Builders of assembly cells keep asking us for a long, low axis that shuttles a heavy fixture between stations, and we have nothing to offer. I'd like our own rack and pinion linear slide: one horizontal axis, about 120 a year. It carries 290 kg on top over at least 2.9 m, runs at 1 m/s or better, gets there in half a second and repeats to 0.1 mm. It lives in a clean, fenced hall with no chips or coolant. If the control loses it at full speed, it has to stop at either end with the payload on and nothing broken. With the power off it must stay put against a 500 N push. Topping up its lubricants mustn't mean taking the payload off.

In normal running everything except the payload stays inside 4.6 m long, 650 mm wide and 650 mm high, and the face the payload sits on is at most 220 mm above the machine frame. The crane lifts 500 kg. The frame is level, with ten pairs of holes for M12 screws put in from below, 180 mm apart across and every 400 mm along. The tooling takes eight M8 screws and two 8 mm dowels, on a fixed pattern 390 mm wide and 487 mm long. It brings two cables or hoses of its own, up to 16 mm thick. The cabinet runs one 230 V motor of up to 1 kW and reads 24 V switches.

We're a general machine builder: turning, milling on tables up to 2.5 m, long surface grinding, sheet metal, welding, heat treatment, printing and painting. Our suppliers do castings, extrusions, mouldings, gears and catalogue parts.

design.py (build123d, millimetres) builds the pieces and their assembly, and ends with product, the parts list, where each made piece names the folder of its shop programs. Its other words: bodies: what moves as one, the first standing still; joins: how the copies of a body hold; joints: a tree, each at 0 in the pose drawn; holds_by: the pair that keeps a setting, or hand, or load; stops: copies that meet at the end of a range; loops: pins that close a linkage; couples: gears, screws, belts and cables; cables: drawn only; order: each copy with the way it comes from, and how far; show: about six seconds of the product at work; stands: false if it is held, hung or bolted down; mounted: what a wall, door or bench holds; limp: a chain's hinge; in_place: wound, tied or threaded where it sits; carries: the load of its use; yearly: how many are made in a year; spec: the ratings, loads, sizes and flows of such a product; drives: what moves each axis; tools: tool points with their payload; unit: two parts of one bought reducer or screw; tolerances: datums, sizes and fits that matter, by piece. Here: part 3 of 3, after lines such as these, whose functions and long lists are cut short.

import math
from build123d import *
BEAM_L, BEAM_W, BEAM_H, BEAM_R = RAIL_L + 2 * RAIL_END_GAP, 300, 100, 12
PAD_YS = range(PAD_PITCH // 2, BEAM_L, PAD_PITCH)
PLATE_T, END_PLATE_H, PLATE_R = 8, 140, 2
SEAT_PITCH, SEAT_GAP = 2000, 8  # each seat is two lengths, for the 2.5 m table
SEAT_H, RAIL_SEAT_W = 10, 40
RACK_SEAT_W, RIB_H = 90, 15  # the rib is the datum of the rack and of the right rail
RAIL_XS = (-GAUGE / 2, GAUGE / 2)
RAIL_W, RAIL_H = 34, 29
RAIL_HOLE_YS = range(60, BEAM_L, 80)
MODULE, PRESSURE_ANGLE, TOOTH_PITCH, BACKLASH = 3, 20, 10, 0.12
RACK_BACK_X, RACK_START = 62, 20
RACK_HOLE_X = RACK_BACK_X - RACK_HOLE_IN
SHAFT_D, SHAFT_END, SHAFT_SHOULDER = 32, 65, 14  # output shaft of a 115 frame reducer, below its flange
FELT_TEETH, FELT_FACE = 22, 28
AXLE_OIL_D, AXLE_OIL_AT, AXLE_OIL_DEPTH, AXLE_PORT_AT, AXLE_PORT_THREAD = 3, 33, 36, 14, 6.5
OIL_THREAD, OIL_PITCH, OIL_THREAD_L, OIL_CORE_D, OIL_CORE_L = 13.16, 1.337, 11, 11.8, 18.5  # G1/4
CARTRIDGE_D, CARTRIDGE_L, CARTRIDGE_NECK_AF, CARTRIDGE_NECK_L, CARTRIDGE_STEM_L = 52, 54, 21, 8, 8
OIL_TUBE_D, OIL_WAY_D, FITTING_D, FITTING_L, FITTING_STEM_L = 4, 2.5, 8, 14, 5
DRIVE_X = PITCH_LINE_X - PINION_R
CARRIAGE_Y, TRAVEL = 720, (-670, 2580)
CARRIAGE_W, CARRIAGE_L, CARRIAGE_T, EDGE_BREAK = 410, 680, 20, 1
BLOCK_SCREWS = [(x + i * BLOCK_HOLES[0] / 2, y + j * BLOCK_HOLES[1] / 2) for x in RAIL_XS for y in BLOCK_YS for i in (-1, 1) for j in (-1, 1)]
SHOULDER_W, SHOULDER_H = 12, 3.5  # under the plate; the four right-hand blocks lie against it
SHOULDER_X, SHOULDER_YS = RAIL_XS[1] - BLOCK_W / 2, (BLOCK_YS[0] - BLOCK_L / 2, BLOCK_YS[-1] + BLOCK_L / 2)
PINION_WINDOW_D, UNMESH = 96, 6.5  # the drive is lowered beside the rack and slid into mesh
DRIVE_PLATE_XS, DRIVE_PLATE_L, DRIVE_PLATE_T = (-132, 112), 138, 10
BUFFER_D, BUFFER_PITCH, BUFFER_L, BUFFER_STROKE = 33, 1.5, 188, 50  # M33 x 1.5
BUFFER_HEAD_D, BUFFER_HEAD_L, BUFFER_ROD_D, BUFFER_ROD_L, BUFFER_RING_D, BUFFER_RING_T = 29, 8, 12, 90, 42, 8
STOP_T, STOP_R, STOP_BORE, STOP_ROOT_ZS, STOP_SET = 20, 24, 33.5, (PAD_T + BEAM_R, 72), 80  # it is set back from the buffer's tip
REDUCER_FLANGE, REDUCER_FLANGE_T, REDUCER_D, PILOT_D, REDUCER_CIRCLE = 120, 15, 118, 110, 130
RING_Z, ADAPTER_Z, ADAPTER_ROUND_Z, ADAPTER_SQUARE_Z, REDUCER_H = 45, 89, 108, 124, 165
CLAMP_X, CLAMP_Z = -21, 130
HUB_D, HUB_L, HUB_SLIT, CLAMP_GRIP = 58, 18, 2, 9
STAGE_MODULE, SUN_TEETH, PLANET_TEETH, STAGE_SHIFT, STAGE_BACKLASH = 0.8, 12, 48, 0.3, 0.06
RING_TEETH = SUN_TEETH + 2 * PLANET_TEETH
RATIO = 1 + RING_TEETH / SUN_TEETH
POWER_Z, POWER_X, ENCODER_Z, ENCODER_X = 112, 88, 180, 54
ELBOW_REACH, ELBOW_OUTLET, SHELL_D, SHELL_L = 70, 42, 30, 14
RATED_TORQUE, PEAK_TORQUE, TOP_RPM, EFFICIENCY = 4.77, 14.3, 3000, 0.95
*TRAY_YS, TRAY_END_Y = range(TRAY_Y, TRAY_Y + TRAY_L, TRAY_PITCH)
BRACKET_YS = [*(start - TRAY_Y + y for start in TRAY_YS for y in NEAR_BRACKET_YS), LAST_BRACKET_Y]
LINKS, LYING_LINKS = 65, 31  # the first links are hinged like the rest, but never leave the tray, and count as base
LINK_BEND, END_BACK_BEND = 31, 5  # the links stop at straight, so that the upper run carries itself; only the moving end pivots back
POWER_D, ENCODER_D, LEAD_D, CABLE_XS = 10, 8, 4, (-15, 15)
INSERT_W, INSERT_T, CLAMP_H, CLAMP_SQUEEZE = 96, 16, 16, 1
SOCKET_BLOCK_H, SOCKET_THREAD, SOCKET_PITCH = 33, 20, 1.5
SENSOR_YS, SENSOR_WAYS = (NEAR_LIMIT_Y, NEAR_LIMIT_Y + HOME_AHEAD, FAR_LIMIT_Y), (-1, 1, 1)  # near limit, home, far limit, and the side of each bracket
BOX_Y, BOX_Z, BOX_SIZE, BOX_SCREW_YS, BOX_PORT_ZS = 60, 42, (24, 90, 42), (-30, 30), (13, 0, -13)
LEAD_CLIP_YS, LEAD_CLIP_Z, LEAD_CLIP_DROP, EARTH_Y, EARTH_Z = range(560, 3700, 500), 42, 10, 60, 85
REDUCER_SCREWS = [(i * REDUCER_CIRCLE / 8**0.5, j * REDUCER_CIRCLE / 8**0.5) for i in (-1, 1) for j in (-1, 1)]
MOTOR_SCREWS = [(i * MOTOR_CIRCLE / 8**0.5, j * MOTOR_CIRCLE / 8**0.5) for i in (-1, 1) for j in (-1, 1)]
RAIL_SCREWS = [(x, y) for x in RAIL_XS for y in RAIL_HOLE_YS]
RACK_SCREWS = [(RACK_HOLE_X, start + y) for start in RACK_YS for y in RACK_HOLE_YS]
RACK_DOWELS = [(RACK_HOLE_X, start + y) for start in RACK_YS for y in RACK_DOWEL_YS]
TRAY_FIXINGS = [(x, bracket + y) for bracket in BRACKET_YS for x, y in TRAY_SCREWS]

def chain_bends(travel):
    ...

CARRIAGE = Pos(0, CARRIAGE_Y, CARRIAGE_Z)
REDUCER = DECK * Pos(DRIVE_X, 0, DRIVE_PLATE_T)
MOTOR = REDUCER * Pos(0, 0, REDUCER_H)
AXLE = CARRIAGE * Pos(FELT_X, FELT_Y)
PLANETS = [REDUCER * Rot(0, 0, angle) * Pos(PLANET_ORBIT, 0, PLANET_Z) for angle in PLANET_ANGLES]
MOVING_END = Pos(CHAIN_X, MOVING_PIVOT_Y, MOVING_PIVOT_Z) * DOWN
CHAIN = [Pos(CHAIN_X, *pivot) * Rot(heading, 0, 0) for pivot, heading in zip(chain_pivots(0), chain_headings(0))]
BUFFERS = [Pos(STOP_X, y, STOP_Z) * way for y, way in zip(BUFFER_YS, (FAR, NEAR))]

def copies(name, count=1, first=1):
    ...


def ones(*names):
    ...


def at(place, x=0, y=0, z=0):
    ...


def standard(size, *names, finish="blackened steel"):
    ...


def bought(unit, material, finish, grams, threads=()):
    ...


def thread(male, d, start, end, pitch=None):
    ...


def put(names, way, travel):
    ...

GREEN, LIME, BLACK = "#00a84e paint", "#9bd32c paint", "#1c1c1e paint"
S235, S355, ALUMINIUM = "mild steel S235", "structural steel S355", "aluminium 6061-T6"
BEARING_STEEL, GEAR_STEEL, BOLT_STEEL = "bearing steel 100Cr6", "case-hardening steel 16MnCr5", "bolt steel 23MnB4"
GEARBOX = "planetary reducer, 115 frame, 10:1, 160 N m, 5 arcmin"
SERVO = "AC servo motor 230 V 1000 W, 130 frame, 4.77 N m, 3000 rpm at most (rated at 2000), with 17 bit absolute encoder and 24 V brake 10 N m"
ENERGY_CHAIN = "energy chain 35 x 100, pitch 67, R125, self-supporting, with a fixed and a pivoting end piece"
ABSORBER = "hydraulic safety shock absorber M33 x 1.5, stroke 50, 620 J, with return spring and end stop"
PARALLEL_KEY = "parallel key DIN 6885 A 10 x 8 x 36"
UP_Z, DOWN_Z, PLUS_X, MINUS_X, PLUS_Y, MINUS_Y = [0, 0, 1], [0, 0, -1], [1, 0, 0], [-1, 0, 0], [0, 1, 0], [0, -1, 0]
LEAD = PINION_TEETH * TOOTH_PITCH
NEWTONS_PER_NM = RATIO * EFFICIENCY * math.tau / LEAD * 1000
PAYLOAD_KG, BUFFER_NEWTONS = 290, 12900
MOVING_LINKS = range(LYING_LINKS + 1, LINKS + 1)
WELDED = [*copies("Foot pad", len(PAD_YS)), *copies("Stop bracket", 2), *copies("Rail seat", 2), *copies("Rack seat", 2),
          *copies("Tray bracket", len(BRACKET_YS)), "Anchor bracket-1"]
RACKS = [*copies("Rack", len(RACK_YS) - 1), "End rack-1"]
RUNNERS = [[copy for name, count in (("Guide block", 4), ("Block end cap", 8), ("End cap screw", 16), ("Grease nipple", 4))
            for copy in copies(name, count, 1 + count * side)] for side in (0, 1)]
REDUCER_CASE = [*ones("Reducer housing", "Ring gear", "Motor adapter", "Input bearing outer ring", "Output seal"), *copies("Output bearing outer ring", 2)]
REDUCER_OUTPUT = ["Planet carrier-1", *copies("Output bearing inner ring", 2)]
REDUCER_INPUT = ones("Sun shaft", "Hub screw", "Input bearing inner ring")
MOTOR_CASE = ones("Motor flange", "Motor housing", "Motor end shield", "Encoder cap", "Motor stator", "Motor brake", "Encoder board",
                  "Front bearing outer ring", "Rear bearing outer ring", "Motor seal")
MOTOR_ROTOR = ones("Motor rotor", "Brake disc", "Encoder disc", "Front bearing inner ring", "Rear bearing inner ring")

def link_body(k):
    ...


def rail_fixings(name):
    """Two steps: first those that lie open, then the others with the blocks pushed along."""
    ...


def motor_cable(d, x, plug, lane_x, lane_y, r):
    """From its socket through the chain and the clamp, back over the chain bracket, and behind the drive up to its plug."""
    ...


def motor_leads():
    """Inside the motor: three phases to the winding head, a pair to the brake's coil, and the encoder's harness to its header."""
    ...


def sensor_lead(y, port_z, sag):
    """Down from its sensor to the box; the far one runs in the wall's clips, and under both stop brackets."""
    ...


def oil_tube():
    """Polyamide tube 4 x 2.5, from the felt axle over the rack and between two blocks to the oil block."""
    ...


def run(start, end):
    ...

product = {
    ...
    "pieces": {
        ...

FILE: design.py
        "Buffer": bought(ABSORBER, "steel C45", "blackened steel", 480,
                         [thread(True, BUFFER_D, (0, 0, -BUFFER_HEAD_L - BUFFER_STROKE), (0, 0, -BUFFER_L), BUFFER_PITCH)]),
        "Buffer plunger": bought(ABSORBER, "hardened shaft steel", "steel", 120),
        "Buffer lock ring": bought("slotted lock ring M33 x 1.5", "steel C45", "blackened steel", 30,
                                   [thread(False, BUFFER_D, (0, 0, 0), (0, 0, BUFFER_RING_T), BUFFER_PITCH)]),
        "Felt pinion": bought("felt lubricating pinion, module 3, 22 teeth, left hand", "felt", "grey felt", 45),
        "Lubricator": bought("single-point lubricator, 60 ml of gear oil over 12 months, G1/4", "PA6", "white plastic", 115,
                             [thread(True, OIL_THREAD, (0, 0, 0), (0, 0, CARTRIDGE_STEM_L), OIL_PITCH)]),
        "Oil fitting": bought("push-in fitting M5 for tube 4", "brass C360", "nickel", 4, [thread(True, 5, (0, 0, 0), (0, 0, -FITTING_STEM_L))]),
        "Rack dowel": bought("dowel pin with puller thread, ISO 8735 8 m6 x 35", BEARING_STEEL, "blackened steel", 12),
        "Parallel key": bought(PARALLEL_KEY, "steel C45", "steel", 21),
        "Drive plate key": bought(PARALLEL_KEY, "steel C45", "steel", 21),

        "Reducer housing": bought(GEARBOX, ALUMINIUM, BLACK, 960, [thread(False, 8, (x, y, 0), (x, y, REDUCER_FLANGE_T)) for x, y in REDUCER_SCREWS]),
        "Ring gear": bought(GEARBOX, "alloy steel 42CrMo4", "#ddd5c4 steel", 1760),
        "Motor adapter": bought(GEARBOX, ALUMINIUM, BLACK, 1910, [thread(False, 8, (x, y, REDUCER_H), (x, y, REDUCER_H - 18)) for x, y in MOTOR_SCREWS]),
        "Planet carrier": bought(GEARBOX, "alloy steel 42CrMo4", "steel", 1500, [thread(False, 12, (0, 0, -SHAFT_END), (0, 0, 28 - SHAFT_END))]),
        "Planet gear": bought(GEARBOX, GEAR_STEEL, "steel", 148),
        "Planet needle cage": bought(GEARBOX, BEARING_STEEL, "steel", 18),
        "Sun shaft": bought(GEARBOX, GEAR_STEEL, "steel", 540, [thread(False, 8, (CLAMP_X, HUB_SLIT / 2, CLAMP_Z), (CLAMP_X, 19, CLAMP_Z))]),
        "Hub screw": bought(GEARBOX, BOLT_STEEL, "blackened steel", 17, [thread(True, 8, (0, 0, 0), (0, 0, -25))]),
        "Output bearing outer ring": bought(GEARBOX, BEARING_STEEL, "steel", 255),
        "Output bearing inner ring": bought(GEARBOX, BEARING_STEEL, "steel", 115),
        "Input bearing outer ring": bought(GEARBOX, BEARING_STEEL, "steel", 105),
        "Input bearing inner ring": bought(GEARBOX, BEARING_STEEL, "steel", 50),
        "Output seal": bought(GEARBOX, "rubber NBR", "black rubber", 30),

        "Motor flange": bought(SERVO, ALUMINIUM, BLACK, 630),
        "Motor housing": bought(SERVO, "aluminium 6063-T6", BLACK, 1470, [thread(True, SHELL_D, (POWER_X, 0, POWER_Z), (POWER_X + SHELL_L, 0, POWER_Z), 1.5)]),
        "Motor end shield": bought(SERVO, ALUMINIUM, BLACK, 540),
        "Encoder cap": bought(SERVO, "aluminium A380", BLACK, 245, [thread(True, SHELL_D, (ENCODER_X, 0, ENCODER_Z), (ENCODER_X + SHELL_L, 0, ENCODER_Z), 1.5)]),
        "Motor stator": bought(SERVO, "electrical steel M270-35A", "copper", 2550),
        "Motor rotor": bought(SERVO, "steel C45", "steel", 1900),
        "Motor brake": bought(SERVO, "steel C45", "zinc steel", 1050),
        "Brake disc": bought(SERVO, "phenolic laminate", "brown plastic", 45),
        "Encoder disc": bought(SERVO, "glass", "clear", 9),
        "Encoder board": bought(SERVO, "FR4", "green plastic", 18),
        "Front bearing outer ring": bought(SERVO, BEARING_STEEL, "steel", 90),
        "Front bearing inner ring": bought(SERVO, BEARING_STEEL, "steel", 40),
        "Rear bearing outer ring": bought(SERVO, BEARING_STEEL, "steel", 76),
        "Rear bearing inner ring": bought(SERVO, BEARING_STEEL, "steel", 32),
        "Motor seal": bought(SERVO, "rubber NBR", "black rubber", 9),
        "Power plug": bought("elbow plug, size 20, 9 poles, keyed, 23 A", "aluminium A380", BLACK, 120, [thread(False, SHELL_D, (4, 0, 0), (SHELL_L, 0, 0), 1.5)]),
        "Encoder plug": bought("elbow plug, size 20, 17 poles, keyed", "aluminium A380", BLACK, 120, [thread(False, SHELL_D, (4, 0, 0), (SHELL_L, 0, 0), 1.5)]),

        "Chain link": bought(ENERGY_CHAIN, "PA6-GF30", "black plastic", 175),
        "Chain fixed end": bought(ENERGY_CHAIN, "PA6-GF30", "black plastic", 180),
        "Chain moving end": bought(ENERGY_CHAIN, "PA6-GF30", "black plastic", 165),
        "Chain crossbar": bought(ENERGY_CHAIN, "PA6-GF30", "black plastic", 26),
        "Power socket": bought("M23 power socket, 6 poles, keyed, 28 A, earth pole bonded to the shell", "brass C360", "#28282a nickel", 70,
                               [thread(True, SOCKET_THREAD, (0, 0, 0), (0, 0, -INSERT_T), SOCKET_PITCH)]),
        "Encoder socket": bought("M23 signal socket, 12 poles, keyed", "brass C360", "#28282a nickel", 70, [thread(True, SOCKET_THREAD, (0, 0, 0), (0, 0, -INSERT_T), SOCKET_PITCH)]),
        "Cable holder": bought("stand-off cable clip with tie, for two cables", "PA6", "black plastic", 2),
        "Lead clip": bought("cable clip 5", "PA6", "black plastic", 0.5),
        "Slot sensor": bought("slotted optical limit switch, 5 mm slot, 24 V PNP, with lead", "PBT-GF30", "black plastic", 5),
        "Sensor box": bought("sensor connector box 24 V, three M8 sockets and one M12 plug", "PBT-GF30", "dark grey plastic", 110),
        "Earth lug": bought("earth tab 6.3 for M5", "brass C260", "brass", 1.5),
        "Earth washer": bought("serrated lock washer DIN 6798 A 5.3", "spring steel", "zinc steel", 0.3),

        **standard("ISO4762 M3x16", "Sensor screw"),
        **standard("ISO10511 M3", "Sensor nut", finish="zinc steel"),
        **standard("ISO7380 M5x10", "Flag screw, thread lock", "Bracket screw", "Box screw", "Clip screw", "Holder screw"),
        **standard("ISO7380 M5x10", "Earth screw", finish="zinc steel"),
        **standard("ISO4762 M5x20", "Axle screw"),
        **standard("ISO7380 M6x10", "Tray screw"),
        **standard("ISO7380 M6x20", "Riser screw"),
        **standard("ISO7380 M6x25", "Anchor screw", "Chain end screw"),
        **standard("ISO4762 M6x30", "Adjuster screw"),
        **standard("ISO4762 M6x35", "Oil block screw"),
        **standard("ISO4017 M6x35", "Jack screw"),
        **standard("ISO4762 M8x25", "Rail screw", "Motor screw", "Lug screw"),
        **standard("ISO10642 M8x20", "Reducer screw"),
        **standard("ISO4762 M8x30", "Rack screw", "Plate screw"),
        **standard("ISO4762 M8x50", "Striker screw"),
        **standard("ISO4762 M10x25", "Block screw"),
        **standard("ISO10642 M12x30", "Pinion screw, thread lock"),
        **standard("ISO4032 M6", "Jack lock nut"),
        **standard("ISO7089 M8", "Plate washer"),
        **standard("ISO7089 M12", "Axle washer", finish="zinc steel"),
        **standard("DIN6799 9", "Axle clip"),
        **standard("ISO2338 12x28", "Striker pin", finish="steel"),
    },
    "bodies": {
        "base": ["Base beam-1"],
        "carriage": [*ones("Carriage plate", "Drive plate", "Chain bracket", "Chain riser", "Adjuster block", "Jack screw", "Jack lock nut", "Felt axle", "Axle washer",
                           "Axle screw", "Axle clip", "Chain moving end", "Cable clamp", "Cable holder", "Holder screw"), "Chain crossbar-2",
                     *RUNNERS[0], *RUNNERS[1], *REDUCER_CASE, *MOTOR_CASE, *ones("Power plug", "Encoder plug"),
                     *copies("Block screw", len(BLOCK_SCREWS)), *ones("Striker", "Striker pin"), *copies("Striker screw", 4), *copies("Sensor flag", 2),
                     *ones("Oil block", "Lubricator"), *copies("Oil block screw", 2), *copies("Oil fitting", 2), *copies("Drive plate key", 2),
                     *copies("Plate washer", 6), *copies("Plate screw", 6), *copies("Adjuster screw", 2), *copies("Reducer screw", 4),
                     *copies("Motor screw", 4), *copies("Flag screw, thread lock", 4), *copies("Chain end screw", 2), *copies("Riser screw", 2)],
        "pinion": [*ones("Pinion", "Pinion spacer", "Shaft end plate", "Pinion screw, thread lock", "Parallel key"), *REDUCER_OUTPUT],
        "rotor": [*MOTOR_ROTOR, *REDUCER_INPUT],
        **{f"planet {k}": [f"Planet gear-{k}", f"Planet needle cage-{k}"] for k in (1, 2, 3)},
        "felt pinion": ["Felt pinion-1"],
        **{f"plunger {k}": [f"Buffer plunger-{k}"] for k in (1, 2)},
        **{link_body(k): [f"Chain link-{k}"] for k in MOVING_LINKS},
    },
    "joins": [
        *([copy, "Base beam-1", "weld"] for copy in WELDED),  # MIG fillets, stitched along the seats
        *([f"End plate lug-{k}", f"End plate-{k}", "weld"] for k in (1, 2)),  # along its top and ends
        *([plug, f"Guide rail-{1 + k // len(RAIL_HOLE_YS)}", "press"] for k, plug in enumerate(copies("Rail plug", len(RAIL_SCREWS)))),
        *([pin, RACKS[k // 2], "press"] for k, pin in enumerate(copies("Rack dowel", len(RACK_DOWELS)))),
        ["Striker pin-1", "Striker-1", "press"],
        ["Motor rotor-1", "Sun shaft-1", "clamp"],
        ["Axle clip-1", "Felt axle-1", "snap"],
    ],
    # The amplifier caps the motor at 7 N m, for the reducer's sake. The controller closes in on each station from the same side.
    # It ramps down within the range. A limit switch cuts the drive 3 past each end, and the striker meets a buffer 5 past.
    # Full load at full speed is 345 J with the rotor, and 515 J if the motor still pushes at its peak: the buffer takes that in its 50 at 9 to 13 kN.
    # That puts 160 MPa on the striker's root and 7.5 kN on a screw in 12 of steel thread. Being 178 off the middle, it also
    # turns the carriage with 2.3 kN m: 2 kN sideways on an outer block, whose static rating is 69 kN.
    # With the buffer home, all blocks are on their rails, the pinion is in mesh, and nothing has met an end plate.
    # The rack and the striker's lane are open: the cell's fence guards them.
    "joints": [
        {"name": "travel", "type": "slide", "on": "base", "moves": "carriage", "at": at(CARRIAGE, 0, CARRIAGE_L / 2), "axis": PLUS_Y, "range": list(TRAVEL)},
        {"name": "pinion", "type": "hinge", "on": "carriage", "moves": "pinion", "at": at(REDUCER), "axis": UP_Z},
        {"name": "rotor", "type": "hinge", "on": "carriage", "moves": "rotor", "at": at(MOTOR), "axis": UP_Z},
        *({"name": f"planet {k}", "type": "hinge", "on": "pinion", "moves": f"planet {k}", "at": at(place), "axis": UP_Z} for k, place in enumerate(PLANETS, 1)),
        {"name": "felt pinion", "type": "hinge", "on": "carriage", "moves": "felt pinion", "at": at(AXLE, z=-AXLE_OIL_AT), "axis": UP_Z},
        *({"name": f"buffer {k}", "type": "slide", "on": "base", "moves": f"plunger {k}", "at": at(place, z=-STOP_SET), "axis": way,
           "range": [0, BUFFER_STROKE], "holds_by": "load"} for k, (place, way) in enumerate(zip(BUFFERS, (MINUS_Y, PLUS_Y)), 1)),
        *({"name": f"chain {k}", "type": "hinge", "on": link_body(k - 1), "moves": link_body(k), "at": at(place), "axis": PLUS_X,
           "range": [round(-bend, 2), round(LINK_BEND - 1 - bend, 2)], "limp": True}
          for k, (place, bend) in enumerate(zip(CHAIN, chain_bends(0)), 1) if k in MOVING_LINKS),
    ],
    "stops": [{"joint": f"buffer {k}", "at": BUFFER_STROKE, "between": [f"Buffer plunger-{k}", f"Buffer-{k}"]} for k in (1, 2)],
    "loops": [{"between": [link_body(LINKS), "carriage"], "at": at(MOVING_END), "axis": PLUS_X}],
    "couples": [
        {"follows": "pinion", "drive": "travel", "ratio": -360 / LEAD, "between": ["Pinion-1", "Rack-2"]},
        {"follows": "felt pinion", "drive": "travel", "ratio": -360 / (FELT_TEETH * TOOTH_PITCH), "between": ["Felt pinion-1", "Rack-2"]},
        # The sun drives the planets, which roll in the ring gear; each is stated against the carrier
        {"follows": "rotor", "drive": "pinion", "ratio": RATIO, "between": ["Sun shaft-1", "Planet carrier-1"], "unit": True},
        *({"follows": f"planet {k}", "drive": "pinion", "ratio": -RING_TEETH / PLANET_TEETH, "between": [f"Planet gear-{k}", "Planet carrier-1"], "unit": True}
          for k in (1, 2, 3)),
    ],
    # The rated force holds up to two thirds of this speed, and 1000 W from there on
    "drives": [{"joint": "travel", "by": ["Motor stator-1", "Motor rotor-1"], "rated": round(RATED_TORQUE * NEWTONS_PER_NM, -1),
                "peak": round(PEAK_TORQUE * NEWTONS_PER_NM, -2), "speed": TOP_RPM / 60 / RATIO * LEAD, "brake": True}],
    "tools": [{"on": "Carriage plate-1", "at": at(CARRIAGE, 0, 230, CARRIAGE_T), "payload_kg": PAYLOAD_KG}],
    # Supply rails, all from the control cabinet, which is not part of the axis:
    #   230 V three-phase from the servo amplifier, 5.6 A rated and 17 A peak: power socket, 10 mm shielded cable (4 x 1 mm2 with earth), power plug, stator.
    #   24 V, 0.8 A from the amplifier's brake output: a pair of 0.5 mm2 in the same cable, to the brake.
    #   5 V, 0.2 A from the amplifier's feedback input: encoder socket, 8 mm shielded cable, encoder plug, encoder board.
    #   24 V, 0.1 A from the controller: M12 plug of the sensor box, one 4 mm lead each to the near limit, home and far limit switch, PNP to three inputs.
    # Both motor cables are chain cables for bends of 7.5 diameters, 75 and 60; the chain bends them to 129 at the least.
    # The cabinet's breaker and the amplifier's overload trip protect cable and motor; each 24 V rail has a 2 A fuse there.
    # The limits are wired normally closed. The cabinet's two-channel stop button brakes the axis, removes the torque and drops the brake.
    # The cabinet's protective earth goes to the earth lug on the beam, and through the power cable to the motor and carriage.
    "cables": [
        motor_cable(POWER_D, CABLE_XS[0], MOTOR * Pos(POWER_X, 0, POWER_Z), -136, CARRIAGE_Y + CARRIAGE_L + 8, 45),
        motor_cable(ENCODER_D, CABLE_XS[1], MOTOR * Pos(ENCODER_X, 0, ENCODER_Z), -150, CARRIAGE_Y + CARRIAGE_L + 21, 55),
        *motor_leads(),
        *(sensor_lead(*lead) for lead in zip(SENSOR_YS, BOX_PORT_ZS, (14, 22, 36))),
        oil_tube(),
    ],
    # Thread lock also goes on the plate, striker, lug, tray, holder, riser and chain end screws, and seals the axle screw and the oil fittings.
    # Service: the lubricator unscrews by hand under the carriage's right edge, with the payload on. The felt pinion, let down by its screw,
    # slides out under the near edge. With the chain bracket off, the drive lifts out on four screws.
    "order": [
        {"put": ["Base beam-1"]},
        put(copies("Foot pad", len(PAD_YS)), DOWN_Z, 30),
        put(copies("Rail seat", 2) + copies("Rack seat", 2), UP_Z, 30),
        put([*copies("Tray bracket", len(BRACKET_YS)), "Anchor bracket-1"], MINUS_X, 30),
        put(copies("Stop bracket", 2), PLUS_X, 30),
        # The weldment is now complete, and nothing on it stands above the seats. It is stress relieved at 600 C, straightened to 2 over its length,
        # rough milled, ground on the pads, turned over, ground on seats and rib from end to end in one clamping, tapped and painted.
        *(put([f"Guide rail-{k}", *runners], UP_Z, 60) for k, runners in enumerate(RUNNERS, 1)),
        *rail_fixings("Rail screw"),
        *rail_fixings("Rail plug"),
        *(put([copy], UP_Z, 60) for copy in RACKS),
        # Each rack is clamped against the rib and slid into pitch with a gauge rack over the joint, and its screws are tightened.
        put(copies("Rack screw", len(RACK_SCREWS)), UP_Z, 60),
        # Only now are racks and seat drilled and reamed together for the dowels, through the racks' pilot holes.
        put(copies("Rack dowel", len(RACK_DOWELS)), UP_Z, 60),
        *(step for k, inward, outward in ((1, PLUS_Y, MINUS_Y), (2, MINUS_Y, PLUS_Y)) for step in (
            {"group": f"end plate {k}", "steps": [{"put": [f"End plate-{k}"]}, put([f"End plate lug-{k}"], inward, 30)]},
            put([f"@end plate {k}"], outward, 50), put(copies("Lug screw", 2, 2 * k - 1), DOWN_Z, 40))),
        put([*copies("Chain tray", len(TRAY_YS)), "Chain tray end-1"], UP_Z, 150),  # the walls are lined up with a straight edge over each joint
        put(copies("Tray screw", len(TRAY_FIXINGS)), UP_Z, 70),
        {"group": "striker", "steps": [{"put": ["Striker-1"]}, put(["Striker pin-1"], UP_Z, 30)]},

        {"group": "carriage", "steps": [
            {"put": ["Carriage plate-1"]},
            put(["Felt axle-1"], DOWN_Z, 30),
            put(["Axle screw-1"], UP_Z, 40),
            put(["Oil fitting-1"], PLUS_Y, 20),
            put(["Felt pinion-1"], DOWN_Z, 50),
            put(["Axle washer-1"], DOWN_Z, 20),
            put(["Axle clip-1"], MINUS_X, 30),
            put(["Oil block-1"], DOWN_Z, 30),
            put(copies("Oil block screw", 2), DOWN_Z, 50),
            put(["Oil fitting-2"], MINUS_X, 20),
            put(["@striker"], DOWN_Z, 30),
            put(copies("Striker screw", 4), DOWN_Z, 170),
            put(copies("Sensor flag", 2), DOWN_Z, 30),
            put(copies("Flag screw, thread lock", 4), DOWN_Z, 110),
            put(["Adjuster block-1"], PLUS_Y, 40),
            put(copies("Adjuster screw", 2), PLUS_Y, 40)]},
        {"put": ["@carriage"], "path": [[-1.5, 0, 0], [0, 0, 200]]},  # lowered, then pushed over until its shoulder meets the blocks
        put(copies("Block screw", len(BLOCK_SCREWS)), UP_Z, 50),
        put(copies("Drive plate key", 2), UP_Z, 20),
        {"group": "drive", "steps": [
            {"put": [*REDUCER_CASE, *REDUCER_OUTPUT, *REDUCER_INPUT, *copies("Planet gear", 3), *copies("Planet needle cage", 3)]},
            put(["Drive plate-1"], DOWN_Z, 80),
            put(copies("Reducer screw", 4), DOWN_Z, 90),
            put(["Pinion spacer-1"], DOWN_Z, 60),
            put(["Parallel key-1"], PLUS_X, 20),
            put(["Pinion-1"], DOWN_Z, 60),
            put(["Shaft end plate-1"], DOWN_Z, 30),
            put(["Pinion screw, thread lock-1"], DOWN_Z, 50)]},  # 50 N m
        {"put": ["@drive"], "path": [[-UNMESH, 0, 0], [0, 0, 100]]},
        put(copies("Plate washer", 4), UP_Z, 20),
        put(copies("Plate screw", 4), UP_Z, 40),
        {"group": "jack", "steps": [{"put": ["Jack screw-1"]}, put(["Jack lock nut-1"], PLUS_X, 40)]},
        put(["@jack"], MINUS_X, 40),
        put([*MOTOR_CASE, *MOTOR_ROTOR], UP_Z, 70),
        put(copies("Motor screw", 4), UP_Z, 240),
        {"group": "chain bracket", "steps": [
            {"put": ["Chain bracket-1"]}, put(["Chain riser-1"], UP_Z, 30), put(copies("Riser screw", 2), DOWN_Z, 40)]},
        put(["@chain bracket"], UP_Z, 30),
        put(copies("Plate washer", 2, 5), UP_Z, 20),
        put(copies("Plate screw", 2, 5), UP_Z, 40),
        put(["Chain fixed end-1"], UP_Z, 80),
        *({"put": [copy], "in_place": "opened"} for copy in [*copies("Chain link", LINKS), "Chain moving end-1"]),  # the cheeks spring over the pins
        {"group": "sockets", "steps": [{"put": ["Socket block-1"]}, put(["Power socket-1"], MINUS_Y, 45), put(["Encoder socket-1"], MINUS_Y, 45)]},
        put(["@sockets"], UP_Z, 60),
        put(copies("Anchor screw", 2), UP_Z, 70),
        put(["Cable clamp-1"], UP_Z, 60),
        put(copies("Chain end screw", 2), UP_Z, 70),
        put(copies("Chain crossbar", 2), UP_Z, 30),
        put(ones("Power plug", "Encoder plug"), PLUS_X, 30),
        put(["Cable holder-1"], PLUS_Y, 40),
        put(["Holder screw-1"], PLUS_Y, 40),
        *(step for k, way in enumerate(SENSOR_WAYS, 1) for step in (
            {"group": f"sensor {k}", "steps": [
                {"put": [f"Sensor bracket-{k}"]}, put([f"Slot sensor-{k}"], [0, -way, 0], 20),
                put(copies("Sensor screw", 2, 2 * k - 1), [0, -way, 0], 20), put(copies("Sensor nut", 2, 2 * k - 1), [0, way, 0], 60)]},
            put([f"@sensor {k}"], UP_Z, 40))),
        put([*ones("Sensor box", "Earth lug"), *copies("Lead clip", len(LEAD_CLIP_YS))], PLUS_X, 40),
        put(["Lubricator-1"], DOWN_Z, 20),
        put(["Earth washer-1"], PLUS_X, 20),  # the lug lies on a spot left bare of paint
        put([*copies("Bracket screw", 6), *copies("Box screw", 2), "Earth screw-1", *copies("Clip screw", len(LEAD_CLIP_YS))], PLUS_X, 50),
        # Each buffer is screwed through its eye into the rear ring, and locked by the front one
        *(step for k, inward in ((1, PLUS_Y), (2, MINUS_Y)) for step in (
            put([f"Buffer lock ring-{2 * k}"], PLUS_X, 50), put([f"Buffer-{k}", f"Buffer plunger-{k}"], inward, 120),
            put([f"Buffer lock ring-{2 * k - 1}"], inward, 100))),
    ],
    "show": [*run(0, TRAVEL[0]), *run(TRAVEL[0], 1000), *run(1000, TRAVEL[1]), *run(TRAVEL[1], 0)],
    "carries": [{"on": ["Carriage plate-1"], "newtons": round(PAYLOAD_KG * 9.81)}],
    "tolerances": {
        "Drive plate": {"general": "ISO 2768-mK", "datums": [[DRIVE_X + PILOT_D / 2 + 20, 0, 0], [DRIVE_X + PILOT_D / 2, 0, DRIVE_PLATE_T / 2]],
                        "features": [{"at": [DRIVE_X, 0, DRIVE_PLATE_T / 2], "size": "H8", "ra": 1.6}]},
        "Carriage plate": {"general": "ISO 2768-mK", "datums": [[RAIL_XS[1], CARRIAGE_L / 2, 0], [SHOULDER_X, CARRIAGE_L / 2, -SHOULDER_H / 2]],
                           "features": [{"at": [RAIL_XS[0], CARRIAGE_L / 2, 0], "place": 0.03, "ra": 1.6}]},
        "Foot pad": {"general": "ISO 2768-mK", "datums": [[0, 0, 0]], "features": [{"at": [0, 0, 0], "place": 0.03, "ra": 1.6}]},
        "Rail seat": {"general": "ISO 2768-mK", "datums": [[0, SEAT_PITCH / 2, 0]], "features": [{"at": [0, SEAT_PITCH / 2, SEAT_H], "place": 0.02, "ra": 1.6}]},
        "Rack seat": {"general": "ISO 2768-mK", "datums": [[RAIL_XS[1], SEAT_PITCH / 2, SEAT_H], [RAIL_XS[1] - RAIL_W / 2, SEAT_PITCH / 2, RIB_H - 2]],
                      "features": [{"at": [x, SEAT_PITCH / 2, z], "place": 0.02, "ra": 1.6} for x, z in ((RACK_HOLE_X, SEAT_H), (RACK_BACK_X, RIB_H - 2))]},
    },
    "stands": False,
    "mounted": copies("Foot pad", len(PAD_YS)),
    "spec": {
        "grams": 411000,
        "size": [BEAM_L + 2 * PLATE_T, None, None],
        "volts": 230,
        "watts": 1000,
        "loads": [{"joint": "pinion", "newton_metres": round(PEAK_TORQUE * RATIO * EFFICIENCY)},
                  {"on": "Buffer-1", "newtons": BUFFER_NEWTONS, "way": MINUS_Y, "at": at(BUFFERS[0], z=-BUFFER_HEAD_L - BUFFER_STROKE)}],
    },
}
